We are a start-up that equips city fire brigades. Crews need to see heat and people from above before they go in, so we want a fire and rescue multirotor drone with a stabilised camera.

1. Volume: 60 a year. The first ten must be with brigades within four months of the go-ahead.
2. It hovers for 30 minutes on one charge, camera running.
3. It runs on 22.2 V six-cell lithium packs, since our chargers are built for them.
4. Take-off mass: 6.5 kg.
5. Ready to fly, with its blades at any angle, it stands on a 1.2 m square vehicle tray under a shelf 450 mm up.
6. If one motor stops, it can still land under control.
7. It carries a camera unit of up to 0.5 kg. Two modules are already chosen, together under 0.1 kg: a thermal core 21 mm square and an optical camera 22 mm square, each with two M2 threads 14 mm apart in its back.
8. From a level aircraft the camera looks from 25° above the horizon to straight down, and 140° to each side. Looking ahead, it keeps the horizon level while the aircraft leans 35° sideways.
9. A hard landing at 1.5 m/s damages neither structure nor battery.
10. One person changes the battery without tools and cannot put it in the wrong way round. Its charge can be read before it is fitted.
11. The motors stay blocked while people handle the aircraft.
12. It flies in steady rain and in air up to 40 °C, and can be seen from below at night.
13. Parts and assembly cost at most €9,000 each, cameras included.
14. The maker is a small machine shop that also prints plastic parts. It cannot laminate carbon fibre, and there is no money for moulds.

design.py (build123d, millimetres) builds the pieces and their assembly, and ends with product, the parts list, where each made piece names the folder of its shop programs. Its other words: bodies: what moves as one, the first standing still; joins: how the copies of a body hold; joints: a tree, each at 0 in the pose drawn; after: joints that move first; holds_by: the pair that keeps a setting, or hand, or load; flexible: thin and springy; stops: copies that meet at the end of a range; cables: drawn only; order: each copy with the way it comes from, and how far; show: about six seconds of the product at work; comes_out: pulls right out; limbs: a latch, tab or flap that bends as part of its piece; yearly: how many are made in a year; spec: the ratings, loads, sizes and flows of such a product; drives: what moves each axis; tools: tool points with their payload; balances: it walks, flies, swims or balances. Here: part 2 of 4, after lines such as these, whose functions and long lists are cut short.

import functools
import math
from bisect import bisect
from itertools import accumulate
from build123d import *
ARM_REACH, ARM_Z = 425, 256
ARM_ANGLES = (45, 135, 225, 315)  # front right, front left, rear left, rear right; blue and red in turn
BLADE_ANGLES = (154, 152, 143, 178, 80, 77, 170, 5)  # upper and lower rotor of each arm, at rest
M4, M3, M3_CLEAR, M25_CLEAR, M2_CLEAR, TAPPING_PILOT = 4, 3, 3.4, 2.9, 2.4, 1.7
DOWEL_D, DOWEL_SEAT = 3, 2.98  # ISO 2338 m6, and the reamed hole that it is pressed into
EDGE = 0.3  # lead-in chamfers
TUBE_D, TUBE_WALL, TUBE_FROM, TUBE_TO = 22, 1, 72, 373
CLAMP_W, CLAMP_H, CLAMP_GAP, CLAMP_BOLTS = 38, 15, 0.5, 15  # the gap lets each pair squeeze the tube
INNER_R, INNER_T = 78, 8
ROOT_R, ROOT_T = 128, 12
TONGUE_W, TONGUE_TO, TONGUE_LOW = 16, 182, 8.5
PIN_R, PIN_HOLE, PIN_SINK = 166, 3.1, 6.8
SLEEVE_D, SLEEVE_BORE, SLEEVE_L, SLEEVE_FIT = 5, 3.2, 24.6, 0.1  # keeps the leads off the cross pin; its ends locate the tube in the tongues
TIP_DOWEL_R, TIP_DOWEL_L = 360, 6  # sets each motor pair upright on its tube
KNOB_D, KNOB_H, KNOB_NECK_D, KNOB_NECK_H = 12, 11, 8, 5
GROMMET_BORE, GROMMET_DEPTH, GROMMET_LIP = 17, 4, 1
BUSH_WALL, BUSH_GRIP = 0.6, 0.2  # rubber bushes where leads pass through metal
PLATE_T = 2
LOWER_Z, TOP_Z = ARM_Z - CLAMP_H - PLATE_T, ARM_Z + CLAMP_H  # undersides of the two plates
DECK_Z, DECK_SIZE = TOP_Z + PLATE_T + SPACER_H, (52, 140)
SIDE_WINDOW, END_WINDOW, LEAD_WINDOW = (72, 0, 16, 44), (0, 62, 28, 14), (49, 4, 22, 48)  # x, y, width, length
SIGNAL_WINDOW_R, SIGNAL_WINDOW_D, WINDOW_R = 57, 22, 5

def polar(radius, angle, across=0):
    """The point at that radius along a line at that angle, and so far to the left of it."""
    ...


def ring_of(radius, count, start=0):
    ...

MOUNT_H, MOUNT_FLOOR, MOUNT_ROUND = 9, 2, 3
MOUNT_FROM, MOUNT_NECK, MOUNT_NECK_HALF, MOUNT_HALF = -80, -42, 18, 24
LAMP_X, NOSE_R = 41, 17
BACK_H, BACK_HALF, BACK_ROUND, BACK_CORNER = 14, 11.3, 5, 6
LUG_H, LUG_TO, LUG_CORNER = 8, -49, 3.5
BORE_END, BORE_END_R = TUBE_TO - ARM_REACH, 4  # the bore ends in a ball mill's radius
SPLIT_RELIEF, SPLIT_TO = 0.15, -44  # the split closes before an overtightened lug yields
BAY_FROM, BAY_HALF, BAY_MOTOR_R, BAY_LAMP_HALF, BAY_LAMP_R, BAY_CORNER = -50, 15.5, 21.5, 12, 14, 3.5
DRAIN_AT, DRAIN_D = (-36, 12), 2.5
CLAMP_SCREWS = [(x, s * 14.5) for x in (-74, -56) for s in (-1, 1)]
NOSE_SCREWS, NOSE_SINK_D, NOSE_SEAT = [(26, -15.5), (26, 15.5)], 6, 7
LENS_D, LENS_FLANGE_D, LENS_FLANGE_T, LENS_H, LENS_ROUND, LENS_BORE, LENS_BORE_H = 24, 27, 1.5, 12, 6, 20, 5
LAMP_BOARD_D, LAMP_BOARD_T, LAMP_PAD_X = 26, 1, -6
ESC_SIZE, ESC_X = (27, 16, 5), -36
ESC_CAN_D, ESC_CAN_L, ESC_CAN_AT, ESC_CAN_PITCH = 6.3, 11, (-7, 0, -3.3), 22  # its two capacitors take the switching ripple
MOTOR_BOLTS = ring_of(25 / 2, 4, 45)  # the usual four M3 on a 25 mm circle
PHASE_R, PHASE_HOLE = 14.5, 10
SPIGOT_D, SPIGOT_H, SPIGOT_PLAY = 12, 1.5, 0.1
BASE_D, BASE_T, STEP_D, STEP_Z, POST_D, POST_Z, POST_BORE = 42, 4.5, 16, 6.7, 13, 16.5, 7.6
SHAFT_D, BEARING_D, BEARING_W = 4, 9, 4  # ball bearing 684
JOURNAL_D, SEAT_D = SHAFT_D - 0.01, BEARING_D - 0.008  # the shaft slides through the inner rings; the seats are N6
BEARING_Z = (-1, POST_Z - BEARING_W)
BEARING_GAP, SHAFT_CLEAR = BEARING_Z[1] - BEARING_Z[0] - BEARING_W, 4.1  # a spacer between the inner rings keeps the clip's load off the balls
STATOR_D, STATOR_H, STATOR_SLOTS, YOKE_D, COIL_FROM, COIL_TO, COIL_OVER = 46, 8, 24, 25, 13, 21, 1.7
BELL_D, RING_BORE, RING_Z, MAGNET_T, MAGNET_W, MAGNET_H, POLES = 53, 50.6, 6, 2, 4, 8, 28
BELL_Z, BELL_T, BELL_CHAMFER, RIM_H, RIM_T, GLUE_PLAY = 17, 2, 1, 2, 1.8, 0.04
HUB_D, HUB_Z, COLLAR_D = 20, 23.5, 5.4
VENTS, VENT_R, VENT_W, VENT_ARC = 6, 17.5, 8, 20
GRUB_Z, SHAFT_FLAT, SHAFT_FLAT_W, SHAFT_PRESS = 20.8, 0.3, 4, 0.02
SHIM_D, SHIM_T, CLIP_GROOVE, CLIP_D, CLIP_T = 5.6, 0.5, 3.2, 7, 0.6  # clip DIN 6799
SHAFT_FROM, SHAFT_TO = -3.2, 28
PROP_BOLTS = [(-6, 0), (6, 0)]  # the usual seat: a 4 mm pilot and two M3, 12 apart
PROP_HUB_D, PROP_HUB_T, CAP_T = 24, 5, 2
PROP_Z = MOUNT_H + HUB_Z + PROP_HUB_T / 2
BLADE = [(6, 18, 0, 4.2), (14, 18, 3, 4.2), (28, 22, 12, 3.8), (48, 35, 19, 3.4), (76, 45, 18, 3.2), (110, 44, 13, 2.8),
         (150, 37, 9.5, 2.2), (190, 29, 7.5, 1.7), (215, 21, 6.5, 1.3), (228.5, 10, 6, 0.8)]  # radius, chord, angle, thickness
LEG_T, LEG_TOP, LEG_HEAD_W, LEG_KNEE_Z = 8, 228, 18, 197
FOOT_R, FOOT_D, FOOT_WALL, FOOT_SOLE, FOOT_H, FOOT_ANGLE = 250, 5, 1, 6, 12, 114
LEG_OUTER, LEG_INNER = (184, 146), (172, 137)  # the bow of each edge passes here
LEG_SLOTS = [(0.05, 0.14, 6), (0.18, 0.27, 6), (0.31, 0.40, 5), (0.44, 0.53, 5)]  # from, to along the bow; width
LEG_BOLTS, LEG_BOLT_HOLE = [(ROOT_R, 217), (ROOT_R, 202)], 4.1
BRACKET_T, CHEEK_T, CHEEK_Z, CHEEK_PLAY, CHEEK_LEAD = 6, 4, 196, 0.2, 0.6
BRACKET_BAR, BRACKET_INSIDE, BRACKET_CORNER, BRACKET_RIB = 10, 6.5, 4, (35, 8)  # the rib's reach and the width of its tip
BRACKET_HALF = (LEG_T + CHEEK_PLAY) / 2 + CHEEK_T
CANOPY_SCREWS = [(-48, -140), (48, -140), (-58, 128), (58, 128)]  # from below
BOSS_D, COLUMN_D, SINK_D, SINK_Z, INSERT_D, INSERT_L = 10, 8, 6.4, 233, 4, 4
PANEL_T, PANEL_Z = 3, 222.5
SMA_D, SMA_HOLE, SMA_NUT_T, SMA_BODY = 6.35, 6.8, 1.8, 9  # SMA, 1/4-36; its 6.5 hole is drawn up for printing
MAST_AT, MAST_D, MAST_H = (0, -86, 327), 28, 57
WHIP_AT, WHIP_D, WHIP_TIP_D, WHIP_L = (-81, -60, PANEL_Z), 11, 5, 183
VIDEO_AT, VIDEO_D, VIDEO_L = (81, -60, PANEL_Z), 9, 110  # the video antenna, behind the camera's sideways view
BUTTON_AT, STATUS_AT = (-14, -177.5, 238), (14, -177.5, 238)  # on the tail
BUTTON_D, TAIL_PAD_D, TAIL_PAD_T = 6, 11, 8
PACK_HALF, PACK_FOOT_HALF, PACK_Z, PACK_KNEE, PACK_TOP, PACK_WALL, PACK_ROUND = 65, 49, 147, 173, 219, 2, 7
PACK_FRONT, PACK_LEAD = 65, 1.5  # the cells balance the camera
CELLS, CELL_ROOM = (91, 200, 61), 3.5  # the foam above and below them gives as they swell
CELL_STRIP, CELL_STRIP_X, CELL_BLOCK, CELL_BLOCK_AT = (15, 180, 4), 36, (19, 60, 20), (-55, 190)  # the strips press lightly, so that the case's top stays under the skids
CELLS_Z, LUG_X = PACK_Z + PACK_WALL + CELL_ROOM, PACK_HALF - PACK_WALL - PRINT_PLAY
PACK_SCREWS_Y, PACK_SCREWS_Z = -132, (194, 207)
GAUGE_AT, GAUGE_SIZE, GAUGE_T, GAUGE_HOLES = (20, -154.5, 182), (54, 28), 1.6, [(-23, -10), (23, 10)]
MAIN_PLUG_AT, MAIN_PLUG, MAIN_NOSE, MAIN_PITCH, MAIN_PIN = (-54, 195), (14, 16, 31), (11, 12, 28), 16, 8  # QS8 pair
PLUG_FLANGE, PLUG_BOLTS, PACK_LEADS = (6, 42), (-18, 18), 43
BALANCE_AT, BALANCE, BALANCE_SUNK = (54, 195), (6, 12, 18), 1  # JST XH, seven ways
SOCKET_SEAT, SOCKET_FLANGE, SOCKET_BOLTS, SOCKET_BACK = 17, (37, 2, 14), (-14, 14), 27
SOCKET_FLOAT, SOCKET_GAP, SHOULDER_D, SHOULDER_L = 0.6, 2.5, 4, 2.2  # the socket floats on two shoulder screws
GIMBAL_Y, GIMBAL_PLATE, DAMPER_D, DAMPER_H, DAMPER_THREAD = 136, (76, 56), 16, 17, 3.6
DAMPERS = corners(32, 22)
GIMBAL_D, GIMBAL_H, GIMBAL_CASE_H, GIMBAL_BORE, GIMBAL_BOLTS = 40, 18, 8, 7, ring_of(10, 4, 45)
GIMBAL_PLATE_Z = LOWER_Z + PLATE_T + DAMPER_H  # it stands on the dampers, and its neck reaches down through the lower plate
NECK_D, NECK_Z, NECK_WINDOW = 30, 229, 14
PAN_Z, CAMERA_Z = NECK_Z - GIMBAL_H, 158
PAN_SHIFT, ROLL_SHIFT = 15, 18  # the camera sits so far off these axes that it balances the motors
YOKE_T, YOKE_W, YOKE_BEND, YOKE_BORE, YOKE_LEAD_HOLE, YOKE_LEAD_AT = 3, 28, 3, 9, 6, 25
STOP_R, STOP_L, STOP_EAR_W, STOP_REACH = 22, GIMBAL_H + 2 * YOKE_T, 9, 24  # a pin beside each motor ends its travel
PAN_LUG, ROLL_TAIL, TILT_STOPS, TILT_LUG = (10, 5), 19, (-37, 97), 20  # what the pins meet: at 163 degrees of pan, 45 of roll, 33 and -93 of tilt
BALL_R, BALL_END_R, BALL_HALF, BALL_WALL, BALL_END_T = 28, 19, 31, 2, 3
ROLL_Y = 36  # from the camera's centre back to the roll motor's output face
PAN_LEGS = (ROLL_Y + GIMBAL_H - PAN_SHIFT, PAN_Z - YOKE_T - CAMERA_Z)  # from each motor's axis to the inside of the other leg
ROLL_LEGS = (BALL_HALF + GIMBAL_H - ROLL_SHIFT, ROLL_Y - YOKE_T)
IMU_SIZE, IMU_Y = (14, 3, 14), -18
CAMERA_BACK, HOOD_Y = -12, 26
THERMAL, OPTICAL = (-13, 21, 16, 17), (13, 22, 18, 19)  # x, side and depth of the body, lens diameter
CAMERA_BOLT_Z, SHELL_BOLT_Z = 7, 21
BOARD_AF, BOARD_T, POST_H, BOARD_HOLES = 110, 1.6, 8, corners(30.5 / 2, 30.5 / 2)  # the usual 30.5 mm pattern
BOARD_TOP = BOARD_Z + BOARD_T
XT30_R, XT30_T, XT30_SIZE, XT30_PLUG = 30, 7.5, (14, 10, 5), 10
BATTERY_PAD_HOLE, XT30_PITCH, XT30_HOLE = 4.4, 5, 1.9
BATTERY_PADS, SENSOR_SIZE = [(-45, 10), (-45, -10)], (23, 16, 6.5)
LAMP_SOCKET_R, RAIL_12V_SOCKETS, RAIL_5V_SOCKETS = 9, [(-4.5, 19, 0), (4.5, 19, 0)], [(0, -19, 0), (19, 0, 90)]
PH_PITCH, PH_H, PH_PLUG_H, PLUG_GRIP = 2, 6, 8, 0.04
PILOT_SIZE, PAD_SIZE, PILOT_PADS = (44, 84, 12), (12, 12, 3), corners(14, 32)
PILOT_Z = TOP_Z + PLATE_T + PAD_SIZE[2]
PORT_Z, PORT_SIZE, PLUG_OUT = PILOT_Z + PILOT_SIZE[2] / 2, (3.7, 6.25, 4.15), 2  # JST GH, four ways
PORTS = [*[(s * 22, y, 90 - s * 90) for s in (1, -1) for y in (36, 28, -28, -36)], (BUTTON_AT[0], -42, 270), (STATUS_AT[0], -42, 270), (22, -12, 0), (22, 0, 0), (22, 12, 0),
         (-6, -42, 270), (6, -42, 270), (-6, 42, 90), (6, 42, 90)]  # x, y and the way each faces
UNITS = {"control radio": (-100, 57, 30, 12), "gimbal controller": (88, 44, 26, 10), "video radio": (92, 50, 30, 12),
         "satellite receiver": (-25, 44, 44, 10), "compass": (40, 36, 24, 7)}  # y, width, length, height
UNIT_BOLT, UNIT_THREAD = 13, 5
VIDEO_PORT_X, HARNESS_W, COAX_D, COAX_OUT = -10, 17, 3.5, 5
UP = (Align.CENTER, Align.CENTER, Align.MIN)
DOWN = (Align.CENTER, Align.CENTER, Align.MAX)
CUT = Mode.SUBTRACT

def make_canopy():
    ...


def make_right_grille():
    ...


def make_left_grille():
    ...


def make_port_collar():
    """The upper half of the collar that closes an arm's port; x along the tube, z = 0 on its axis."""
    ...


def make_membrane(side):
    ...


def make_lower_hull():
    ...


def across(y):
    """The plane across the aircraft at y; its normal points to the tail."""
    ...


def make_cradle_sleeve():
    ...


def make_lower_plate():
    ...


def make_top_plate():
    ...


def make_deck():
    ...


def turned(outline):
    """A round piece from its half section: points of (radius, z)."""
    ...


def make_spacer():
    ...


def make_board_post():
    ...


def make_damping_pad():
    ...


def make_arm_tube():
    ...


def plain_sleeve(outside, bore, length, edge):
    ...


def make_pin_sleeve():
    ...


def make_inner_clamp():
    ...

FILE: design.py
def root_clamp_plan(tongue=True):
    with BuildSketch() as plan:
        RectangleRounded(ROOT_T, CLAMP_W, 1)
        if tongue:
            with Locations(((TONGUE_TO - ROOT_R - ROOT_T / 4) / 2, 0)):
                SlotOverall(TONGUE_TO - ROOT_R + ROOT_T / 4, TONGUE_W)
            fillet(plan.vertices().filter_by(lambda v: abs(v.X - ROOT_T / 2) < 0.01 and abs(v.Y) < TONGUE_W), 4.5)
    return plan.sketch


def make_root_clamp():
    with BuildPart() as clamp:
        with BuildSketch(Plane.XY.offset(CLAMP_GAP)):
            add(root_clamp_plan())
        extrude(amount=CLAMP_H - CLAMP_GAP)
        with Locations((ROOT_T / 2, 0, 0)):  # only a tongue runs on over the tube
            Box(TONGUE_TO, CLAMP_W, TONGUE_LOW, align=(Align.MIN, Align.CENTER, Align.MIN), mode=CUT)
        Cylinder(TUBE_D / 2, TONGUE_TO, rotation=(0, 90, 0), mode=CUT)
        with GridLocations(0, 2 * CLAMP_BOLTS, 1, 2):
            Cylinder(M3_CLEAR / 2, CLAMP_H, align=UP, mode=CUT)
        Cylinder(PIN_HOLE / 2, CLAMP_H, align=UP, mode=CUT)  # for the dowel
        with Locations((PIN_R - ROOT_R, 0, 0)):
            Cylinder((SLEEVE_D + SLEEVE_FIT) / 2, SLEEVE_L / 2 + 0.2, align=UP, mode=CUT)
        with Locations((PIN_R - ROOT_R, 0, CLAMP_H)):
            CounterSinkHole(PIN_HOLE / 2, PIN_SINK / 2, counter_sink_angle=90)
    return clamp.part


def make_knob():
    with BuildPart() as knob:
        Cylinder(KNOB_D / 2, KNOB_H - KNOB_NECK_H, align=UP)
        chamfer(knob.edges().filter_by(GeomType.CIRCLE), 0.5)
        Cylinder(KNOB_NECK_D / 2, KNOB_H, align=UP)
        Cylinder(M3 / 2, KNOB_H, align=UP, mode=CUT)
    return knob.part


def mount_plan(corners=True):
    with BuildSketch() as plan:
        with BuildLine():
            Polyline((MOUNT_NECK, MOUNT_NECK_HALF), (MOUNT_FROM, MOUNT_NECK_HALF), (MOUNT_FROM, -MOUNT_NECK_HALF), (MOUNT_NECK, -MOUNT_NECK_HALF))
            lean = math.degrees(math.acos((MOUNT_HALF - NOSE_R) / LAMP_X))
            x, y = polar(NOSE_R, lean)
            for s in (1, -1):
                Polyline((MOUNT_NECK, s * MOUNT_NECK_HALF), (0, s * (MOUNT_HALF + 0.4)), (LAMP_X + x, s * y))
            ThreePointArc((LAMP_X + x, y), (LAMP_X + NOSE_R, 0), (LAMP_X + x, -y))
        make_face()
        fillet(plan.vertices().filter_by(lambda v: MOUNT_FROM + 1 < v.X < 1), 40)
        if corners:
            fillet(plan.vertices().group_by(Axis.X)[0], MOUNT_ROUND + 0.5)
    return plan.sketch


def mount_back_plan():
    with BuildSketch() as plan:
        with Locations((MOUNT_FROM, 0)):
            Rectangle(MOUNT_NECK - MOUNT_FROM, 2 * BACK_HALF, align=(Align.MIN, Align.CENTER))
        fillet(plan.vertices().group_by(Axis.X)[-1], BACK_CORNER)
    return plan.sketch


def mount_bay_plan():
    """The room for speed controller, motor screws and lamp."""
    with BuildSketch() as plan:
        Rectangle(-BAY_FROM, 2 * BAY_HALF, align=(Align.MAX, Align.CENTER))
        Rectangle(LAMP_X, 2 * BAY_LAMP_HALF, align=(Align.MIN, Align.CENTER))
        Circle(BAY_MOTOR_R)
        with Locations((LAMP_X, 0)):
            Circle(BAY_LAMP_R)
        fillet(plan.vertices().group_by(Axis.X)[0], BAY_CORNER)
    return plan.sketch


def mount_half(screw_hole):
    with BuildPart() as half:
        with BuildSketch():
            add(mount_plan(corners=False))
        extrude(amount=MOUNT_H)
        fillet(half.faces().sort_by(Axis.Z)[-1].edges().sort_by(Axis.X)[1:], MOUNT_ROUND)
        with BuildSketch():  # round the two corners at the tube's end
            with Locations((MOUNT_FROM, 0)):
                Rectangle(2 * (MOUNT_ROUND + 0.5), 2 * MOUNT_HALF)
            add(mount_plan(), mode=CUT)
        extrude(amount=MOUNT_H, mode=CUT)
        with BuildSketch(Plane.XY.offset(LUG_H)):  # seats for the clamp's screws
            with Locations(*[(LUG_TO - 20, s * (BACK_HALF + 10)) for s in (-1, 1)]):
                RectangleRounded(40, 20, LUG_CORNER)
        extrude(amount=MOUNT_H, mode=CUT)
        with BuildSketch(Plane.XY.offset(LUG_H)):  # the raised back over the tube
            add(mount_back_plan())
        extrude(amount=BACK_H - LUG_H)
        fillet(half.faces().sort_by(Axis.Z)[-1].edges().sort_by(Axis.X)[1:], BACK_ROUND - 0.01)
        with BuildPart(mode=CUT) as bore:
            with BuildSketch(Plane.YZ.offset(MOUNT_FROM)):
                Circle(TUBE_D / 2)
            extrude(amount=BORE_END + BORE_END_R - MOUNT_FROM)
            fillet(bore.faces().sort_by(Axis.X)[-1].edges(), BORE_END_R)
        with BuildSketch():
            add(mount_bay_plan())
        extrude(amount=MOUNT_H - MOUNT_FLOOR, mode=CUT)
        with Locations((SPLIT_TO, 0, 0)):
            Box(-MOUNT_FROM, 2 * MOUNT_HALF, SPLIT_RELIEF, align=(Align.MAX, Align.CENTER, Align.MIN), mode=CUT)
        with BuildSketch():
            Circle(SPIGOT_D / 2)
            with Locations((-PHASE_R, 0)):
                Circle(PHASE_HOLE / 2)
            with Locations(*MOTOR_BOLTS):
                Circle(M3_CLEAR / 2)
            with Locations(*CLAMP_SCREWS, *NOSE_SCREWS):
                Circle(screw_hole / 2)
        extrude(amount=MOUNT_H, mode=CUT)
    return half.part


def make_upper_mount():
    with BuildPart() as mount:
        add(mount_half(M3_CLEAR))
        with Locations(*[(x, y, NOSE_SEAT) for x, y in NOSE_SCREWS]):
            Cylinder(NOSE_SINK_D / 2, MOUNT_H, align=UP, mode=CUT)
    return mount.part


def make_lower_mount():
    with BuildPart() as mount:
        add(mount_half(M3))
        with Locations((LAMP_X, 0, 0)):
            Cylinder(LENS_D / 2, MOUNT_H, align=UP, mode=CUT)
        with Locations((TIP_DOWEL_R - ARM_REACH, 0, 0)):
            Cylinder(DOWEL_SEAT / 2, BACK_H, align=UP, mode=CUT)
        with Locations(DRAIN_AT):
            Cylinder(DRAIN_D / 2, MOUNT_H, align=UP, mode=CUT)
    return mount.part


def make_lamp_lens():
    with BuildPart() as lens:
        Cylinder(LENS_D / 2 - 0.05, LENS_H, align=UP)
        fillet(lens.edges().sort_by(Axis.Z)[-1], LENS_ROUND)
        Cylinder(LENS_FLANGE_D / 2, LENS_FLANGE_T, align=DOWN)
        with Locations((0, 0, -LENS_FLANGE_T)):
            Cylinder(LENS_BORE / 2, LENS_BORE_H, align=UP, mode=CUT)
    return lens.part


# ================================================================ motors: z = 0 on the mount's face
def make_motor_base():
    with BuildPart() as base:
        Cylinder((SPIGOT_D - SPIGOT_PLAY) / 2, SPIGOT_H, align=DOWN)
        Cylinder(BASE_D / 2, BASE_T, align=UP)
        Cylinder(STEP_D / 2, STEP_Z, align=UP)
        Cylinder((POST_D - GLUE_PLAY) / 2, POST_Z, align=UP)
        rims = base.edges().filter_by(GeomType.CIRCLE)
        chamfer([*rims.group_by(Axis.Z)[0], *rims.group_by(Axis.Z)[-1], *rims.group_by(SortBy.RADIUS)[-1]], EDGE)
        Cylinder(POST_BORE / 2, 2 * POST_Z, mode=CUT)
        with Locations((0, 0, BEARING_Z[1])):
            Cylinder(SEAT_D / 2, BEARING_W, align=UP, mode=CUT)
        with Locations((0, 0, BEARING_Z[0] + BEARING_W)):
            Cylinder(SEAT_D / 2, BEARING_W + SPIGOT_H, align=DOWN, mode=CUT)
        with Locations(*MOTOR_BOLTS):
            Cylinder(M3 / 2, BASE_T, align=UP, mode=CUT)
        with PolarLocations(PHASE_R, 4):  # for the leads and the cooling air
            Cylinder(PHASE_HOLE / 2, BASE_T, align=UP, mode=CUT)
    return base.part


def make_bell():
    rim = (RING_BORE - GLUE_PLAY) / 2
    with BuildPart() as bell:
        with Locations((0, 0, BELL_Z)):
            Cylinder(BELL_D / 2, BELL_T, align=UP)
            chamfer(bell.edges().sort_by(Axis.Z)[-1], BELL_CHAMFER)
            Cylinder(HUB_D / 2, HUB_Z - BELL_Z, align=UP)
            chamfer(bell.edges().sort_by(Axis.Z)[-1], EDGE)
            Cylinder(rim, RIM_H, align=DOWN)  # enters the magnet ring
            Cylinder(rim - RIM_T, RIM_H, align=DOWN, mode=CUT)
            Cylinder(COLLAR_D / 2, BELL_Z - POST_Z, align=DOWN)  # bears on the upper bearing's inner ring
        Cylinder(SHAFT_D / 2, HUB_Z, align=UP, mode=CUT)
        with BuildSketch(Plane.XY.offset(BELL_Z)):
            for k in range(VENTS):
                SlotArc(Edge.make_circle(VENT_R, start_angle=360 * k / VENTS - VENT_ARC / 2, end_angle=360 * k / VENTS + VENT_ARC / 2), VENT_W)
            with Locations(*PROP_BOLTS):
                Circle(M3 / 2)
        extrude(amount=HUB_Z - BELL_Z, mode=CUT)
        with Locations(Location((0, 0, GRUB_Z), (-90, 0, 0))):
            Cylinder(M3 / 2, HUB_D / 2, align=UP, mode=CUT)
    return bell.part


def make_motor_shaft():
    with BuildPart() as shaft:
        with Locations((0, 0, SHAFT_FROM)):
            Cylinder(JOURNAL_D / 2, BELL_Z - SHAFT_FROM, align=UP)
        with Locations((0, 0, BELL_Z)):
            Cylinder((SHAFT_D + SHAFT_PRESS) / 2, SHAFT_TO - BELL_Z, align=UP)
        ends = shaft.edges().filter_by(GeomType.CIRCLE).sort_by(Axis.Z)
        chamfer([ends[0], ends[-1]], EDGE)
        with BuildSketch(Plane.XY.offset(BEARING_Z[0] - SHIM_T)):
            Circle(SHAFT_D)
            Circle(CLIP_GROOVE / 2, mode=CUT)
        extrude(amount=-CLIP_T - 0.05, mode=CUT)
        with Locations((0, SHAFT_D / 2 - SHAFT_FLAT, GRUB_Z)):
            Box(SHAFT_D, SHAFT_D, SHAFT_FLAT_W, align=(Align.CENTER, Align.MIN, Align.CENTER), mode=CUT)
    return shaft.part


def make_bearing_spacer():
    return plain_sleeve(SHIM_D, SHAFT_CLEAR, BEARING_GAP, EDGE / 2)


def make_propeller_cap():
    with BuildPart() as cap:
        with BuildSketch():
            Circle(HUB_D / 2)
            Circle(SHAFT_D / 2 + 0.2, mode=CUT)
            with Locations(*PROP_BOLTS):
                Circle(M3_CLEAR / 2, mode=CUT)
        extrude(amount=CAP_T)
    return cap.part


# ================================================================ legs: drawn in the plane of their arm, x outward and y up
FOOT_AT = Vector(FOOT_R, FOOT_D / 2 + FOOT_WALL) + Vector(polar(FOOT_SOLE, FOOT_ANGLE))  # the leg's tip, above the foot's sole


def make_leg():
    up, out = Vector(polar(FOOT_H, FOOT_ANGLE)), Vector(polar(FOOT_D / 2, FOOT_ANGLE - 90))
    inner, outer = (Vector(ROOT_R + s * LEG_HEAD_W / 2, LEG_KNEE_Z) for s in (-1, 1))
    inner -= Vector(0, 2)
    bow = Edge.make_three_point_arc((inner + outer) / 2, (Vector(LEG_INNER) + Vector(LEG_OUTER)) / 2, FOOT_AT + up)
    with BuildPart() as leg:
        with BuildSketch() as profile:
            with BuildLine():
                Polyline(inner, (inner.X, LEG_TOP), (outer.X, LEG_TOP), outer)
                ThreePointArc(outer, LEG_OUTER, FOOT_AT + up + out)
                Line(FOOT_AT + up + out, FOOT_AT + out)
                ThreePointArc(FOOT_AT + out, FOOT_AT - up.normalized() * FOOT_D / 2, FOOT_AT - out)
                Line(FOOT_AT - out, FOOT_AT + up - out)
                ThreePointArc(FOOT_AT + up - out, LEG_INNER, inner)
            make_face()
            fillet(profile.vertices().filter_by(lambda v: LEG_KNEE_Z - 3 < v.Y < LEG_TOP - 1), 6)
            fillet(profile.vertices().group_by(Axis.Y)[-1], 1)
            for start, end, width in LEG_SLOTS:
                SlotArc(bow.trim(start + 0.01, end - 0.01), width, mode=CUT)
            with Locations(*LEG_BOLTS):
                Circle(LEG_BOLT_HOLE / 2, mode=CUT)
        extrude(amount=LEG_T / 2, both=True)
    return leg.part


def bracket_plan():
    """Two bars on a spine: the bracket takes the screws of both clamps, which share the leg's moment."""
    inner, bar, wide = INNER_R - ROOT_R, BRACKET_BAR / 2, CLAMP_W / 2
    half = [(LEG_HEAD_W / 2, BRACKET_HALF + 2), (bar, wide), (-bar, wide), (-bar, BRACKET_HALF), (inner + bar, BRACKET_HALF), (inner + bar, wide), (inner - bar, wide)]
    with BuildSketch() as plan:
        Polygon(*half, *[(x, -y) for x, y in reversed(half)], align=None)
        fillet(plan.vertices().filter_by(lambda v: abs(v.Y) > BRACKET_HALF + 1), BRACKET_CORNER)
        fillet(plan.vertices().filter_by(lambda v: abs(v.Y) < BRACKET_HALF + 0.01), BRACKET_INSIDE)
    return plan.sketch


def bracket_fork_plan(rib=False):
    half = [(LEG_HEAD_W / 2, BRACKET_HALF), (-LEG_HEAD_W / 2, BRACKET_HALF), *[(-BRACKET_RIB[0], BRACKET_RIB[1] / 2)] * rib]
    with BuildSketch() as plan:
        Polygon(*half, *[(x, -y) for x, y in reversed(half)], align=None)
    return plan.sketch


def make_leg_bracket():
    slot = LEG_T + CHEEK_PLAY
    with BuildPart() as bracket:
        for plan, bottom in ((bracket_plan(), LOWER_Z - BRACKET_T), (bracket_fork_plan(rib=True), LEG_TOP), (bracket_fork_plan(), CHEEK_Z)):
            with BuildSketch(Plane.XY.offset(bottom)):
                add(plan)
            extrude(amount=LOWER_Z - bottom)
        with Locations((0, 0, CHEEK_Z)):  # the leg's head bears on the root of this slot
            Box(LEG_HEAD_W, slot, LEG_TOP - CHEEK_Z, align=UP, mode=CUT)
        chamfer(bracket.edges().group_by(Axis.Z)[0].filter_by(Axis.X).filter_by(lambda e: abs(e.center().Y) < slot / 2 + 0.01), CHEEK_LEAD)
        with Locations((0, 0, LEG_TOP), (INNER_R - ROOT_R, 0, LEG_TOP)):
            Cylinder(DOWEL_SEAT / 2, LOWER_Z - LEG_TOP, align=UP, mode=CUT)
            with GridLocations(0, 2 * CLAMP_BOLTS, 1, 2):
                Cylinder(M3 / 2, LOWER_Z - LEG_TOP, align=UP, mode=CUT)
        with Locations(*[Location((0, 0, z), (90, 0, 0)) for _, z in LEG_BOLTS]):
            Cylinder(LEG_BOLT_HOLE / 2, BRACKET_HALF, align=UP, mode=CUT)
            Cylinder(M4 / 2, BRACKET_HALF, align=DOWN, mode=CUT)
    return bracket.part


# ================================================================ gimbal
def make_gimbal_plate():
    with BuildPart() as plate:
        with BuildSketch(Plane.XY.offset(GIMBAL_PLATE_Z)):
            RectangleRounded(*GIMBAL_PLATE, 6)
            with Locations(*DAMPERS):
                Circle(M3_CLEAR / 2, mode=CUT)
        extrude(amount=PLATE_T)
        with Locations((0, 0, NECK_Z)):
            Cylinder(NECK_D / 2, GIMBAL_PLATE_Z - NECK_Z, align=UP)
            Box(PAN_LUG[0], STOP_REACH - 1, PAN_LUG[1], align=(Align.CENTER, Align.MIN, Align.MIN))
        with Locations((0, 0, NECK_Z + YOKE_T)):
            Cylinder(NECK_D / 2 - PLATE_T, GIMBAL_PLATE_Z - NECK_Z, align=UP, mode=CUT)
        with BuildSketch(Plane.XZ):  # the leads come in here
            with Locations((0, LOWER_Z + PLATE_T + 5)):
                RectangleRounded(NECK_WINDOW, NECK_WINDOW, 4)
        extrude(amount=NECK_D / 2, mode=CUT)
        with BuildSketch(Plane.XY.offset(NECK_Z)):
            Circle(YOKE_BORE / 2)
            with Locations(*GIMBAL_BOLTS):
                Circle(M25_CLEAR / 2)
        extrude(amount=YOKE_T, mode=CUT)
    return plate.part


def yoke_end(tail=0, ear=False):
    """The end of a gimbal arm about a motor's axis; the strip runs on along +x."""
    with BuildSketch() as end:
        if tail:
            RectangleRounded(2 * tail, YOKE_W, 2)
        else:
            Circle(YOKE_W / 2)
        if ear:
            with Locations((-STOP_R / 2, 0)):
                SlotCenterToCenter(STOP_R, STOP_EAR_W)
    return end.sketch


def gimbal_arm(reach, rise, tail=0):
    """A bent strip with a motor's seat on each leg: one lies on z = 0 about the origin, the other stands at x = reach and ends in an ear for a stop pin.
    The first leg has a tail that meets a stop pin, or else a pin of its own."""
    with BuildPart() as arm:
        with BuildSketch(Plane.XZ) as profile:
            far, high = reach + YOKE_T, YOKE_T + rise
            Polygon((0, 0), (far, 0), (far, high), (reach, high), (reach, YOKE_T), (0, YOKE_T), align=None)
            fillet(profile.vertices().sort_by_distance((reach, YOKE_T, 0))[0], YOKE_BEND)
            fillet(profile.vertices().sort_by_distance((far, 0, 0))[0], YOKE_BEND + YOKE_T)
        extrude(amount=YOKE_W / 2, both=True)
        upright = Plane((reach, 0, high), x_dir=(0, 0, -1), z_dir=(1, 0, 0))
        with BuildSketch():
            add(yoke_end(tail=tail))
        extrude(amount=YOKE_T)
        with BuildSketch(upright):
            add(yoke_end(ear=True))
        extrude(amount=YOKE_T)
        with Locations(upright * Pos(-STOP_R, 0), *[(STOP_R, 0, 0)] * (not tail)):
            Cylinder(DOWEL_SEAT / 2, YOKE_T, align=UP, mode=CUT)
        for seat in (Plane.XY, upright):
            with BuildSketch(seat):
                Circle(YOKE_BORE / 2)
                with Locations(*GIMBAL_BOLTS):
                    Circle(M25_CLEAR / 2)
            extrude(amount=YOKE_T, mode=CUT)
        with Locations(Location((reach, 0, high - YOKE_LEAD_AT), (0, 90, 0))):
            Cylinder(YOKE_LEAD_HOLE / 2, YOKE_T, align=UP, mode=CUT)
    return arm.part


def make_pan_arm():
    return gimbal_arm(*PAN_LEGS)


def make_roll_arm():
    return gimbal_arm(*ROLL_LEGS, ROLL_TAIL)


@functools.cache
def ball_body(wall=0.0):
    """The camera's barrel about the tilt axis; with a wall, the room inside it."""
    half = BALL_HALF - BALL_END_T * bool(wall)
    with BuildPart() as ball:
        with BuildSketch():
            with BuildLine():
                ThreePointArc((-BALL_HALF, BALL_END_R - wall), (0, BALL_R - wall), (BALL_HALF, BALL_END_R - wall))
                Polyline((BALL_HALF, BALL_END_R - wall), (BALL_HALF, 0), (-BALL_HALF, 0), (-BALL_HALF, BALL_END_R - wall))
            make_face()
            Rectangle(2 * half, 3 * BALL_R, mode=Mode.INTERSECT)
        revolve(axis=Axis.X)
    return ball.part.rotate(Axis.X, 45)


def camera_shell(front):
    """Half of the barrel. The rear half has the whole right end, on the tilt motor; the front half has the left end."""
    way = 1 if front else -1
    with BuildPart() as shell:
        with BuildSketch():
            joint = BALL_HALF - BALL_END_T
            Polygon(*[(way * x, way * y) for x, y in ((joint, BALL_R + 1), (-BALL_HALF, BALL_R + 1), (-BALL_HALF, -BALL_R), (-joint, -BALL_R), (-joint, 0), (joint, 0))], align=None)
        extrude(amount=BALL_R + 1, both=True)
        add(ball_body(), mode=Mode.INTERSECT)
        add(ball_body(BALL_WALL), mode=CUT)
        with BuildSketch(Plane.XZ):  # bosses for the two screws
            with GridLocations(0, 2 * SHELL_BOLT_Z, 1, 2):
                Circle(3.8)
        add(extrude(amount=-way * BALL_R, mode=Mode.PRIVATE) & ball_body(BALL_WALL / 2))
    return shell.part


def make_camera_back():
    with BuildPart() as shell:
        add(camera_shell(False))
        for x, *_ in (THERMAL, OPTICAL):  # a pillar behind each camera
            with BuildSketch(across(CAMERA_BACK)):
                with Locations((x, 0)):
                    SlotCenterToCenter(2 * CAMERA_BOLT_Z, 7.5, rotation=90)
            add(extrude(amount=BALL_R, mode=Mode.PRIVATE) & ball_body(BALL_WALL / 2))
        with BuildSketch(across(IMU_Y)):  # and between them a seat for the gyroscope
            Rectangle(IMU_SIZE[0] + 6, IMU_SIZE[2] + 2)
        add(extrude(amount=BALL_R, mode=Mode.PRIVATE) & ball_body(BALL_WALL / 2))
        start, end = TILT_STOPS
        for reach, wider, mode in (((BALL_END_R - 2, STOP_REACH), TILT_LUG, Mode.ADD), ((STOP_R - DOWEL_D / 2 - 0.7, BALL_R), 0, CUT)):  # the stop pin runs between two lugs
            with BuildSketch(Plane.XY.rotated((start - wider, 0, 0))):
                with Locations((BALL_HALF, reach[0])):
                    Rectangle(BALL_END_T, reach[1] - reach[0], align=(Align.MAX, Align.MIN))
            revolve(axis=Axis.X, revolution_arc=end - start + 2 * wider, mode=mode)
        bolts = [(x, CAMERA_BACK, s * CAMERA_BOLT_Z) for x, *_ in (THERMAL, OPTICAL) for s in (-1, 1)] + [(0, 0, s * SHELL_BOLT_Z) for s in (-1, 1)]
        with Locations(*[Location(at, (90, 0, 0)) for at in bolts]):
            Cylinder(M2_CLEAR / 2, BALL_R, align=UP, mode=CUT)
            with Locations((0, 0, BALL_END_T)):
                Cylinder(2.3, BALL_R, align=UP, mode=CUT)
        with BuildSketch(Plane.YZ.offset(BALL_HALF - BALL_END_T)):
            Circle(YOKE_BORE / 2)
            with Locations(*GIMBAL_BOLTS):
                Circle(M25_CLEAR / 2)
        extrude(amount=BALL_END_T, mode=CUT)
    return shell.part


def make_camera_front():
    with BuildPart() as shell:
        add(camera_shell(True))
        for x, _, _, lens in (THERMAL, OPTICAL):  # a hood round each lens
            with Locations(Location((x, HOOD_Y, 0), (90, 0, 0))):
                Cylinder(lens / 2 + BALL_WALL, 14, align=UP)
                Cylinder(lens / 2 + 0.5, 20, mode=CUT, align=UP)
                Cylinder(lens / 2 + 0.5, 4, mode=CUT, align=DOWN)
        with Locations(*[Location((0, 0, s * SHELL_BOLT_Z), (-90, 0, 0)) for s in (-1, 1)]):
            Cylinder(TAPPING_PILOT / 2, 8, align=UP, mode=CUT)
    return shell.part


# ================================================================ circuit boards, bare
def make_power_board():
    with BuildPart() as board:
        with BuildSketch():
            RegularPolygon(BOARD_AF / 2, 8, major_radius=False, rotation=22.5)
            with Locations(*BOARD_HOLES):
                Circle(3.2 / 2, mode=CUT)
            with Locations(*BATTERY_PADS):
                Circle(BATTERY_PAD_HOLE / 2, mode=CUT)
            with PolarLocations(XT30_R, 4, ARM_ANGLES[0]), GridLocations(0, 2 * XT30_T, 1, 2), GridLocations(0, XT30_PITCH, 1, 2):
                Circle(XT30_HOLE / 2, mode=CUT)
        extrude(amount=BOARD_T)
    return board.part


def make_lamp_board():
    with BuildPart() as board:
        Cylinder(LAMP_BOARD_D / 2, LAMP_BOARD_T, align=UP)
    return board.part

def make_gauge_board():
    with BuildPart() as board:
        with BuildSketch():
            Rectangle(*GAUGE_SIZE)
            with Locations(*GAUGE_HOLES):
                Circle(M2_CLEAR / 2, mode=CUT)
        extrude(amount=GAUGE_T)
    return board.part


# ================================================================ bought parts
HEADS = {("ISO4762", 3): (5.5, 3, 2.5), ("ISO4762", 2): (3.8, 2, 1.5), ("ISO7380", 4): (7.6, 2.2, 2.5), ("ISO7380", 3): (5.7, 1.65, 2), ("ISO7380", 2.5): (4.7, 1.4, 1.5),
         ("ISO10642", 3): (6.7, 1.86, 2), ("TAPPING", 2.2): (4.2, 1.8, 1.3)}  # diameter, height, key


@functools.cache
def make_screw(standard, d, length):
    head, height, key = HEADS[standard, d]
    top = 0 if standard == "ISO10642" else height
    with BuildPart() as screw:
        Cylinder(d / 2, length, align=DOWN)
        chamfer(screw.edges().sort_by(Axis.Z)[0], d / 10)
        if standard == "ISO10642":
            Cone(d / 2, head / 2, height, align=DOWN)
        elif standard == "ISO4762":
            Cylinder(head / 2, height, align=UP)
        else:
            Cylinder(head / 2, height, align=UP)
            fillet(screw.edges().sort_by(Axis.Z)[-1], 0.85 * height)
        with BuildSketch(Plane.XY.offset(top)):
            RegularPolygon(key / 2, 6, major_radius=False)
        extrude(amount=-0.55 * height, mode=CUT)
    return screw.part


def make_shoulder_screw():
    with BuildPart() as screw:
        Cylinder(M3 / 2, INSERT_L, align=DOWN)
        Cylinder(SHOULDER_D / 2, SHOULDER_L, align=UP)
        with Locations((0, 0, SHOULDER_L)):
            Cylinder(SHOULDER_D, 2, align=UP)
        with BuildSketch(Plane.XY.offset(SHOULDER_L + 2)):
            RegularPolygon(1, 6, major_radius=False)
        extrude(amount=-1.5, mode=CUT)
    return screw.part


@functools.cache
def make_dowel(length):
    with BuildPart() as dowel:
        Cylinder(DOWEL_D / 2, length, align=UP)
        chamfer(dowel.edges().filter_by(GeomType.CIRCLE), EDGE)
    return dowel.part


def make_block(size):
    with BuildPart() as block:
        Box(*size)
    return block.part


def make_set_screw():
    with BuildPart() as screw:
        Cylinder(M3 / 2, 6, align=DOWN)
        chamfer(screw.edges().sort_by(Axis.Z)[0], 0.35)
        with BuildSketch():
            RegularPolygon(0.75, 6, major_radius=False)
        extrude(amount=-1.6, mode=CUT)
    return screw.part


def make_nut(d, flats, height, collar=0):
    with BuildPart() as nut:
        with BuildSketch():
            RegularPolygon(flats / 2, 6, major_radius=False)
        extrude(amount=height)
        if collar:
            Cylinder(flats / 2 - 0.15, height + collar, align=UP)
        Cylinder(d / 2, height + collar, align=UP, mode=CUT)
    return nut.part


def make_ring(bore, outside, height, align=UP):
    with BuildPart() as ring:
        Cylinder(outside / 2, height, align=align)
        Cylinder(bore / 2, height, align=align, mode=CUT)
    return ring.part


def make_clip():
    with BuildPart() as clip:
        with BuildSketch():
            Circle(CLIP_D / 2)
            Circle(CLIP_GROOVE / 2, mode=CUT)
            Rectangle(CLIP_D, CLIP_GROOVE - 0.08, align=(Align.MIN, Align.CENTER), mode=CUT)
        extrude(amount=CLIP_T)
    return clip.part


def make_stator():
    half = math.tan(math.pi / STATOR_SLOTS)
    with BuildPart() as stator:
        with BuildSketch(Plane.XY.offset(STEP_Z)):  # laminations: the yoke and its teeth
            with PolarLocations(0, STATOR_SLOTS):
                Polygon((YOKE_D / 2 - 1, -0.8), (STATOR_D / 2 - 0.15, -2.2), (STATOR_D / 2 - 0.15, 2.2), (YOKE_D / 2 - 1, 0.8), align=None)
            Circle(YOKE_D / 2)
            Circle(POST_D / 2, mode=CUT)
        extrude(amount=STATOR_H)
        with BuildSketch(Plane.XY.offset(STEP_Z - COIL_OVER)):  # a coil on each tooth
            with PolarLocations(0, STATOR_SLOTS):
                Polygon(*[(r, s * (r * half - 0.25)) for r, s in ((COIL_FROM, -1), (COIL_TO, -1), (COIL_TO, 1), (COIL_FROM, 1))], align=None)
        extrude(amount=STATOR_H + 2 * COIL_OVER)
    return stator.part


def make_magnet_ring():
    with BuildPart() as ring:
        with BuildSketch(Plane.XY.offset(RING_Z)):
            Circle(BELL_D / 2)
            Circle(RING_BORE / 2, mode=CUT)
        extrude(amount=BELL_Z - RING_Z)
        with Locations((0, 0, STEP_Z + STATOR_H / 2)), PolarLocations((RING_BORE - MAGNET_T) / 2, POLES):
            Box(MAGNET_T, MAGNET_W, MAGNET_H)
    return ring.part


def make_propeller(hand):
    """Two cambered blades that turn counter-clockwise from above for hand = 1."""
    stations = (0, 0.04, 0.15, 0.35, 0.6, 0.82, 1)
    depth = (0, 0.5, 0.88, 1, 0.76, 0.42, 0)
    with BuildPart() as blade:
        for radius, chord, angle, thick in BLADE:
            camber = 0.16 * chord * min(angle / 6, 1) * (radius > PROP_HUB_D)
            with BuildSketch(Plane.YZ.offset(radius)):
                with BuildLine():
                    for face in (1, -1):
                        Spline(*[Vector(hand * chord * (0.42 - u), camber * u * (1 - u) + face * thick * t / 2).rotate(Axis.Z, hand * angle) for u, t in zip(stations, depth)])
                make_face()
        loft()
    with BuildPart() as propeller:
        Cylinder(PROP_HUB_D / 2, PROP_HUB_T)
        with PolarLocations(0, 2):
            add(blade.part)
        Cylinder(SHAFT_D / 2 + 0.05, PROP_HUB_T, mode=CUT)
        with Locations(*PROP_BOLTS):
            Cylinder(3.2 / 2, PROP_HUB_T, mode=CUT)
    return propeller.part


def make_speed_controller():
    length, width, height = ESC_SIZE
    with BuildPart() as esc:
        Box(length - 4, width - 1, 1, align=DOWN)  # heat spreader
        with BuildSketch(Plane.XY.offset(-1)):  # the board in its potting
            RectangleRounded(length, width, 1.5)
        extrude(amount=1 - height)
        with Locations(ESC_CAN_AT), GridLocations(0, ESC_CAN_PITCH, 1, 2):  # a capacitor on each side of the supply's end
            Cylinder(ESC_CAN_D / 2, ESC_CAN_L, rotation=(0, 90, 0))
    return esc.part


def make_grommet():
    with BuildPart() as grommet:
        Cylinder(TUBE_D / 2 - TUBE_WALL + 0.25, GROMMET_DEPTH, align=DOWN)
        Cylinder(TUBE_D / 2 - 0.4, GROMMET_LIP, align=UP)
        Cylinder(GROMMET_BORE / 2, 3 * GROMMET_DEPTH, mode=CUT)
    return grommet.part


def make_bush(hole, length):
    with BuildPart() as bush:
        Cylinder(hole / 2 + BUSH_GRIP, length, align=DOWN)
        Cylinder(hole / 2 + BUSH_WALL, BUSH_WALL, align=UP)
        Cylinder(hole / 2 - BUSH_WALL, 3 * length, mode=CUT)
    return bush.part


def make_guard(width, length):
    """A rubber strip round the edge of a plate's window."""
    with BuildPart() as guard:
        for grow, reach, mode in ((0, -PLATE_T, Mode.ADD), (BUSH_WALL, BUSH_WALL, Mode.ADD), (-BUSH_WALL, -PLATE_T, CUT), (-BUSH_WALL, BUSH_WALL, CUT)):
            with BuildSketch():
                RectangleRounded(width + 2 * grow, length + 2 * grow, WINDOW_R + grow)
            extrude(amount=reach, mode=mode)
    return guard.part


def make_foot():
    # A slim cap whose solid sole cushions the landing
    with BuildPart() as foot:
        for wall, sole, mode in ((FOOT_WALL, FOOT_SOLE, Mode.ADD), (-0.1, 0, CUT)):
            with BuildSketch():
                with Locations((-sole, 0)):
                    Circle(FOOT_D / 2 + wall)
                    Rectangle(FOOT_H - 2 + sole, FOOT_D + 2 * wall, align=(Align.MIN, Align.CENTER))
            extrude(amount=LEG_T / 2 + wall, both=True, mode=mode)
    return foot.part


def make_damper():
    with BuildPart() as damper:
        with BuildSketch(Plane.XZ):  # a hollow ball between two threaded ends
            with BuildLine():
                neck, top = DAMPER_D / 4, DAMPER_H - DAMPER_THREAD
                Polyline((neck, 2.5), (neck, 0), (M3 / 2, 0), (M3 / 2, DAMPER_THREAD), (neck, DAMPER_THREAD))
                ThreePointArc((neck, DAMPER_THREAD), (DAMPER_D / 2 - 1, DAMPER_H / 2), (neck, top))
                Polyline((neck, top), (M3 / 2, top), (M3 / 2, DAMPER_H), (neck, DAMPER_H), (neck, DAMPER_H - 2.5))
                ThreePointArc((neck, DAMPER_H - 2.5), (DAMPER_D / 2, DAMPER_H / 2), (neck, 2.5))
            make_face()
        revolve(axis=Axis.Z)
    return damper.part


def make_gimbal_case():
    with BuildPart() as case:
        Cylinder(GIMBAL_D / 2, GIMBAL_CASE_H, align=UP)
        chamfer(case.edges().sort_by(Axis.Z)[0], 0.6)
        Cylinder(GIMBAL_BORE / 2 + 2, GIMBAL_H - 3, align=UP)
        Cylinder(GIMBAL_BORE / 2, GIMBAL_H, align=UP, mode=CUT)
        with Locations(*GIMBAL_BOLTS):
            Cylinder(2.5 / 2, UNIT_THREAD, align=UP, mode=CUT)
    return case.part


def make_gimbal_output():
    with BuildPart() as output:
        with Locations((0, 0, GIMBAL_H)):
            Cylinder(GIMBAL_D / 2, GIMBAL_H - GIMBAL_CASE_H - 0.3, align=DOWN)
            chamfer(output.edges().sort_by(Axis.Z)[-1], 0.6)
            with Locations(*GIMBAL_BOLTS):
                Cylinder(2.5 / 2, UNIT_THREAD, align=DOWN, mode=CUT)
        Cylinder(GIMBAL_BORE / 2 + 2.03, GIMBAL_H - 2.95, align=UP, mode=CUT)
        Cylinder(GIMBAL_BORE / 2, GIMBAL_H, align=UP, mode=CUT)
    return output.part


def make_camera(_, side, depth, lens):
    with BuildPart() as camera:
        Box(side, side, depth, align=UP)
        fillet(camera.edges().filter_by(Axis.Z), 2)
        Cylinder(lens / 2, HOOD_Y - CAMERA_BACK - 2, align=UP)
        with Locations((0, 0, HOOD_Y - CAMERA_BACK - 2)):
            Cone(lens / 2 - 4, lens / 2 - 1.5, 1.5, align=DOWN, mode=CUT)
        with GridLocations(0, 2 * CAMERA_BOLT_Z, 1, 2):
            Cylinder(1, 4, align=UP, mode=CUT)
    return camera.part


def make_cells():
    with BuildPart() as pack:
        Box(*CELLS, align=(Align.CENTER, Align.MAX, Align.MIN))
        fillet(pack.edges().filter_by(Axis.Y), 3)
        with Locations((-CELLS[0] / 2, -PACK_LEADS, MAIN_PLUG_AT[1] - CELLS_Z)):  # protection board and thermistor
            Box(14, 40, 26, align=(Align.MAX, Align.MAX, Align.CENTER))
    return pack.part


def main_key(play=0.0):
    with BuildSketch() as key:
        Rectangle(MAIN_NOSE[0] + 2 * play, MAIN_NOSE[2] + 2 * play)
        chamfer(key.vertices().group_by(Axis.Y)[-1], 2)
    return key.sketch


def make_main_plug():
    """The female half, on the battery: its live sleeves lie deep in an insulating nose."""
    with BuildPart() as plug:
        with BuildSketch(across(-PACK_WALL)):
            add(main_key())
        extrude(amount=-PACK_WALL - MAIN_NOSE[1])
        chamfer(plug.faces().sort_by(Axis.Y)[-1].edges(), 0.8)
        with Locations((0, -PACK_WALL, 0)):
            Box(*MAIN_PLUG, align=(Align.CENTER, Align.MAX, Align.CENTER))
            Box(MAIN_PLUG[0], *PLUG_FLANGE, align=(Align.CENTER, Align.MAX, Align.CENTER))
        with BuildSketch(Plane.XZ):
            with GridLocations(0, MAIN_PITCH, 1, 2):
                Circle(MAIN_PIN / 2 + 0.1)
        extrude(amount=-MAIN_NOSE[1], mode=CUT)
        with Locations(*[Location((0, -PACK_WALL, z), (90, 0, 0)) for z in PLUG_BOLTS]):
            Cylinder(2.5 / 2, UNIT_THREAD, align=UP, mode=CUT)
    return plug.part


def make_main_socket():
    """The male half, on the aircraft: two pins in a shroud."""
    with BuildPart() as socket:
        with Locations((0, SOCKET_GAP, 0)):
            Box(MAIN_PLUG[0], SOCKET_SEAT - SOCKET_GAP, MAIN_PLUG[2], align=(Align.CENTER, Align.MIN, Align.CENTER))
        with Locations((0, SOCKET_SEAT, 0)):  # the cover of its solder cups
            Box(MAIN_PLUG[0], SOCKET_BACK - SOCKET_SEAT, MAIN_PITCH + 4, align=(Align.CENTER, Align.MIN, Align.CENTER))
        with BuildSketch(across(SOCKET_SEAT)):
            SlotOverall(SOCKET_FLANGE[0], SOCKET_FLANGE[2])
            with Locations(*[(x, 0) for x in SOCKET_BOLTS]):
                Circle(SHOULDER_D / 2 + SOCKET_FLOAT, mode=CUT)
        extrude(amount=-SOCKET_FLANGE[1])
        with BuildSketch(Plane.XZ):
            add(main_key(0.1))
        extrude(amount=-MAIN_NOSE[1] - 1, mode=CUT)
        with BuildSketch(across(MAIN_NOSE[1] + 1)):
            with GridLocations(0, MAIN_PITCH, 1, 2):
                Circle(MAIN_PIN / 2)
        extrude(amount=MAIN_NOSE[1] - SOCKET_GAP)
    return socket.part


def make_balance_socket():
    with BuildPart() as socket:
        Box(*BALANCE, align=(Align.CENTER, Align.MAX, Align.CENTER))
        with BuildSketch(Plane.XZ):
            with GridLocations(0, 2.5, 1, 7):
                Rectangle(1.2, 1.2)
        extrude(amount=5, mode=CUT)
    return socket.part


def make_current_sensor():
    with BuildPart() as sensor:
        with Locations(((SENSOR_SIZE[0] - SENSOR_SIZE[1]) / 2, 0, 0)):
            Box(*SENSOR_SIZE, align=DOWN)
        fillet(sensor.edges().filter_by(Axis.Z), 4)
        Cylinder(5, SENSOR_SIZE[2], align=DOWN, mode=CUT)
    return sensor.part


def xt30_key(grip=0.0):
    with BuildSketch(Plane.YZ) as key:
        with Locations((0, XT30_SIZE[2] / 2)):
            Rectangle(XT30_SIZE[1] - 1.6 + grip, XT30_SIZE[2] - 1.6 + grip)
        chamfer(key.vertices().group_by(Axis.X)[-1], 1)
    return key.sketch


def make_xt30_socket():
    with BuildPart() as socket:
        Box(*XT30_SIZE, align=(Align.MAX, Align.CENTER, Align.MIN))
        extrude(xt30_key(), amount=6, dir=(-1, 0, 0), mode=CUT)
    return socket.part


def make_xt30_plug():
    with BuildPart() as plug:
        Box(XT30_PLUG, *XT30_SIZE[1:], align=(Align.MIN, Align.CENTER, Align.MIN))
        extrude(xt30_key(PLUG_GRIP), amount=6, dir=(-1, 0, 0))
    return plug.part


def make_ph_plug(ways, grip=PLUG_GRIP):
    with BuildPart() as plug:
        with BuildSketch(Plane.XY.offset(1)):
            Rectangle(PH_PITCH * ways + 0.8 + grip, 3 + grip)
            Rectangle(1.2, 2, align=(Align.CENTER, Align.MIN))  # key
        extrude(amount=PH_PLUG_H - 1)
    return plug.part


def make_ph_socket(ways):
    plug = make_ph_plug(ways, 0)
    with BuildPart() as socket:
        Box(PH_PITCH * ways + 2, 4.8, PH_H, align=UP)
        add(plug, mode=CUT)
    return socket.part


def make_signal_plug(width=PORT_SIZE[1], grip=PLUG_GRIP):
    with BuildPart() as plug:
        with BuildSketch(Plane.YZ.offset(PLUG_OUT)) as key:
            Rectangle(width + grip, PORT_SIZE[2] + grip)
            chamfer(key.vertices().group_by(Axis.Y)[-1], 0.8)
        extrude(amount=-PLUG_OUT - PORT_SIZE[0])
    return plug.part


def make_flight_controller():
    plug = make_signal_plug(grip=0)
    with BuildPart() as pilot:
        Box(*PILOT_SIZE, align=UP)
        fillet(pilot.edges().filter_by(Axis.Z), 2)
        chamfer(pilot.faces().sort_by(Axis.Z)[-1].edges(), 1)
        with Locations(*[Location((x, y, PORT_Z - PILOT_Z), (0, 0, way)) for x, y, way in PORTS]):
            add(plug, mode=CUT)
    return pilot.part


def make_coax_plug(grip=PLUG_GRIP):
    with BuildPart() as plug:
        with BuildSketch(Plane.YZ.offset(COAX_OUT)):
            Circle((COAX_D + grip) / 2)
        extrude(amount=-COAX_OUT - PORT_SIZE[0])
        chamfer(plug.edges().sort_by(Axis.X)[0], EDGE)
    return plug.part


def unit_port(name, way, offset=0):
    """A socket in the side of a unit that faces this way."""
    _, width, length, height = UNITS[name]
    x, y = polar((length if way % 180 else width) / 2, way)
    return Pos(x + offset, y, height / 2) * Rot(0, 0, way)


VIDEO_PORT, HARNESS_PORT = unit_port("gimbal controller", 270, VIDEO_PORT_X), unit_port("gimbal controller", 90)
COAX_PORTS = {"satellite receiver": unit_port("satellite receiver", 270), "control radio": unit_port("control radio", 180), "video radio": unit_port("video radio", 0)}


def make_unit(name):
    """A cased radio, receiver or controller with two tapped holes below."""
    _, width, length, height = UNITS[name]
    sockets = [COAX_PORTS[name] * make_coax_plug(0)] if name in COAX_PORTS else []
    if name == "gimbal controller":
        sockets = [VIDEO_PORT * make_signal_plug(grip=0), HARNESS_PORT * make_signal_plug(HARNESS_W, 0)]
    with BuildPart() as unit:
        Box(width, length, height, align=UP)
        fillet(unit.edges().filter_by(Axis.Z), 2.5)
        for socket in sockets:
            add(socket, mode=CUT)
        if "radio" in name:  # cooling ribs
            with Locations((0, 0, height)), GridLocations(4, 0, 9, 1):
                Box(2, length - 8, 1.5, align=DOWN, mode=CUT)
        with GridLocations(2 * UNIT_BOLT, 0, 2, 1):
            Cylinder(M3 / 2, UNIT_THREAD, align=UP, mode=CUT)
    return unit.part


def make_antenna_jack():
    with BuildPart() as jack:
        Cylinder(SMA_D / 2, 11, align=UP)
        with BuildSketch():
            RegularPolygon(4, 6, major_radius=False)
        extrude(amount=-2)
        Box(6, 6, SMA_BODY, align=DOWN)
    return jack.part


def make_satellite_antenna():
    with BuildPart() as antenna:
        Cylinder(MAST_D / 2 - 0.4, MAST_H, align=UP)
        fillet(antenna.edges().sort_by(Axis.Z)[-1], 1.5)
        Cylinder(MAST_D / 2, 12, align=UP)
        Cylinder(5.5, SMA_NUT_T + 0.2, align=UP, mode=CUT)
        Cylinder(SMA_D / 2, 9, align=UP, mode=CUT)
        with BuildSketch():  # groove for the sealing ring
            Circle(12)
            Circle(9.9, mode=CUT)
        extrude(amount=1.2, mode=CUT)
    return antenna.part


def make_sealing_ring():
    with BuildPart() as ring:
        Torus(10.75, 0.75)
    return ring.part


def make_whip_antenna():
    with BuildPart() as whip:
        add(turned([(0, 0), (WHIP_D / 2, 0), (WHIP_D / 2, 24), (WHIP_D / 2 - 0.7, 25), (WHIP_D / 2, 26), (WHIP_D / 2, 85), (WHIP_TIP_D / 2, WHIP_L - 30), (WHIP_TIP_D / 2, WHIP_L), (0, WHIP_L)]))
        fillet(whip.edges().sort_by(Axis.Z)[-1], 2)
        Cylinder(SMA_D / 2, 7, align=UP, mode=CUT)
    return whip.part


def make_video_antenna():
    with BuildPart() as antenna:
        Cylinder(VIDEO_D / 2, VIDEO_L, align=UP)
        fillet(antenna.edges().sort_by(Axis.Z)[-1], 3)
        Cylinder(SMA_D / 2, 7, align=UP, mode=CUT)
    return antenna.part


def make_safety_button():
    with BuildPart() as button:
        Cylinder(BUTTON_D / 2, TAIL_PAD_T + 6, align=DOWN)
        Cylinder(4.5, 1, align=UP)
        Cylinder(2.5, 3, align=UP)
    return button.part


def make_status_lamp():
    with BuildPart() as lamp:
        Cylinder(2.5, 8.6, align=UP)
        fillet(lamp.edges().sort_by(Axis.Z)[-1], 2.4)
        Cylinder(2.9, 1, align=UP)
    return lamp.part


# ================================================================ where the copies stand
FLIP = Rot(180, 0, 0)
ARMS = [Pos(0, 0, ARM_Z) * Rot(0, 0, angle) for angle in ARM_ANGLES]
HALVES = [arm * Pos(ARM_REACH, 0, 0) * turn for arm in ARMS for turn in (Location(), FLIP)]  # upper and lower half of each mount
MOTORS = [half * Pos(0, 0, MOUNT_H) for half in HALVES]
SIDES = [1, -1] * 4
HANDS = [side * (-1) ** (i // 2) for i, side in enumerate(SIDES)]  # 1 turns counter-clockwise from above
HUBS = [Pos(*polar(ARM_REACH, ARM_ANGLES[i // 2]), ARM_Z) * Rot(0, 0, angle) for i, angle in enumerate(BLADE_ANGLES)]
ROTORS = [hub * (Location() if side > 0 else FLIP) * Pos(0, 0, MOUNT_H) for hub, side in zip(HUBS, SIDES)]
PROPELLERS = [hub * Pos(0, 0, side * PROP_Z) for hub, side in zip(HUBS, SIDES)]
LEGS = [Rot(0, 0, angle) * Rot(90, 0, 0) for angle in ARM_ANGLES]
CROSSING = Pos(0, GIMBAL_Y + PAN_SHIFT, CAMERA_Z)  # of the roll and tilt axes
CAMERA = CROSSING * Pos(-ROLL_SHIFT, 0, 0)
GIMBAL_MOTORS = [Pos(0, GIMBAL_Y, NECK_Z) * FLIP, CROSSING * Pos(0, -ROLL_Y - GIMBAL_H, 0) * Rot(-90, 0, 0), CROSSING * Pos(ROLL_LEGS[0], 0, 0) * Rot(0, -90, 0)]
PAN_ARM = Location(Plane((0, GIMBAL_Y, PAN_Z), x_dir=(0, -1, 0), z_dir=(0, 0, -1)))
ROLL_ARM = CROSSING * Location(Plane((0, -ROLL_Y, 0), x_dir=(1, 0, 0), z_dir=(0, 1, 0)))
STOP_PINS = [PAN_ARM * Pos(STOP_R, 0, YOKE_T) * FLIP, GIMBAL_MOTORS[1] * Pos(0, STOP_R, -YOKE_T), GIMBAL_MOTORS[2] * Pos(0, STOP_R, -YOKE_T - 0.5)]
GAUGE = Pos(*GAUGE_AT) * Rot(90, 0, 0) * Pos(0, 0, -GAUGE_T)
JACKS = [Pos(*MAST_AT) * Pos(0, 0, -PANEL_T), *[Pos(*at) * FLIP * Pos(0, 0, -PANEL_T) for at in (WHIP_AT, VIDEO_AT)]]
BUTTON, STATUS = (Location(at, (90, 0, 0)) for at in (BUTTON_AT, STATUS_AT))
XT30S = [Rot(0, 0, angle) * Pos(XT30_R + XT30_SIZE[0], side * XT30_T, BOARD_TOP) for angle in ARM_ANGLES for side in (1, -1)]
TWO_WAY = [*[(*polar(LAMP_SOCKET_R, angle), angle - 90) for angle in ARM_ANGLES], *RAIL_12V_SOCKETS]
UNIT_Z = {"control radio": LOWER_Z, "gimbal controller": LOWER_Z + PLATE_T, "video radio": TOP_Z + PLATE_T, "satellite receiver": DECK_Z + PLATE_T, "compass": DECK_Z + PLATE_T}
UNIT_AT = {name: Pos(0, UNITS[name][0], z) * (FLIP if name == "control radio" else Location()) for name, z in UNIT_Z.items()}
GUARDED = [(1, TOP_Z), (-1, TOP_Z), (-1, LOWER_Z)]  # end and plate of the windows that leads pass
CELLS_AT = Pos(0, PACK_FRONT - PACK_WALL, CELLS_Z)
MAIN_AT = Pos(MAIN_PLUG_AT[0], PACK_FRONT, MAIN_PLUG_AT[1])


def on_board(x, y, turn):
    return Pos(x, y, BOARD_TOP) * Rot(0, 0, turn)


def from_below(x, y, z):
    return Pos(x, y, z) * FLIP


if __name__ == "__main__":
    root_clamp, upper_mount, lower_mount, knob = make_root_clamp(), make_upper_mount(), make_lower_mount(), make_knob()
    tube, inner_clamp, grommet, lens, lamp_board, esc = make_arm_tube(), make_inner_clamp(), make_grommet(), make_lamp_lens(), make_lamp_board(), make_speed_controller()
    base, bell, shaft, stator, magnets, cap = make_motor_base(), make_bell(), make_motor_shaft(), make_stator(), make_magnet_ring(), make_propeller_cap()
    inner_ring, outer_ring, shim, clip, grub = make_ring(SHAFT_D, 5.6, BEARING_W), make_ring(5.9, BEARING_D, BEARING_W), make_ring(SHAFT_CLEAR, SHIM_D, SHIM_T), make_clip(), make_set_screw()
    ccw, cw, leg, bracket, foot = make_propeller(1), make_propeller(-1), make_leg(), make_leg_bracket(), make_foot()
    spacer, post, pad, damper, insert, lock_nut = make_spacer(), make_board_post(), make_damping_pad(), make_damper(), make_ring(M3, INSERT_D, INSERT_L, DOWN), make_nut(M3, 5.5, 2.4, 1.6)
    gimbal_case, gimbal_output, jack, jack_nut = make_gimbal_case(), make_gimbal_output(), make_antenna_jack(), make_nut(SMA_D, 8, SMA_NUT_T)
    xt30_socket, xt30_plug, signal_plug = make_xt30_socket(), make_xt30_plug(), make_signal_plug()
    socket_2, plug_2, socket_4, plug_4 = make_ph_socket(2), make_ph_plug(2), make_ph_socket(4), make_ph_plug(4)
    motor_bush, axis_bush, lead_bush = make_bush(PHASE_HOLE, MOUNT_FLOOR + BASE_T), make_bush(YOKE_BORE, YOKE_T), make_bush(YOKE_LEAD_HOLE, YOKE_T)
    pin_sleeve, cradle_sleeve, bearing_spacer, shoulder_screw = make_pin_sleeve(), make_cradle_sleeve(), make_bearing_spacer(), make_shoulder_screw()
    cell_strip, cell_block, port_collar = make_block(CELL_STRIP), make_block(CELL_BLOCK), make_port_collar()
    blue, red, both = ARMS[0::2], ARMS[1::2], (Location(), FLIP)
    pack_screws = [(s, z) for s in (-1, 1) for z in PACK_SCREWS_Z]
    assembly = Compound(children=[
        Pos(0, 0, LOWER_Z) * make_lower_plate(),  # Lower plate-1
        Pos(0, 0, TOP_Z) * make_top_plate(),  # Top plate-1
        Pos(0, 0, DECK_Z) * make_deck(),  # Deck-1
        *[Pos(x, y, TOP_Z + PLATE_T) * make_bush(SIGNAL_WINDOW_D, PLATE_T) for x, y in ring_of(SIGNAL_WINDOW_R, 4, ARM_ANGLES[0])],  # Plate bush
        *[Pos(0, s * END_WINDOW[1], z + PLATE_T) * make_guard(*END_WINDOW[2:]) for s, z in GUARDED],  # End guard
        Pos(SIDE_WINDOW[0], 0, TOP_Z + PLATE_T) * make_guard(*SIDE_WINDOW[2:]),  # Side guard-1
        Pos(-LEAD_WINDOW[0], LEAD_WINDOW[1], LOWER_Z + PLATE_T) * make_guard(*LEAD_WINDOW[2:]),  # Lead guard-1
        Location() * make_canopy(),  # Canopy-1
        Location() * make_right_grille(),  # Right grille-1
        Location() * make_left_grille(),  # Left grille-1
        Location() * make_membrane(1),  # Right membrane-1
        Location() * make_membrane(-1),  # Left membrane-1
        Location() * make_lower_hull(),  # Lower hull-1
        *[arm * turn * port_collar for arm in ARMS for turn in both],  # Port collar
        *[from_below(x, y, LOWER_Z + PLATE_T) * insert for x, y in CANOPY_SCREWS],  # Insert
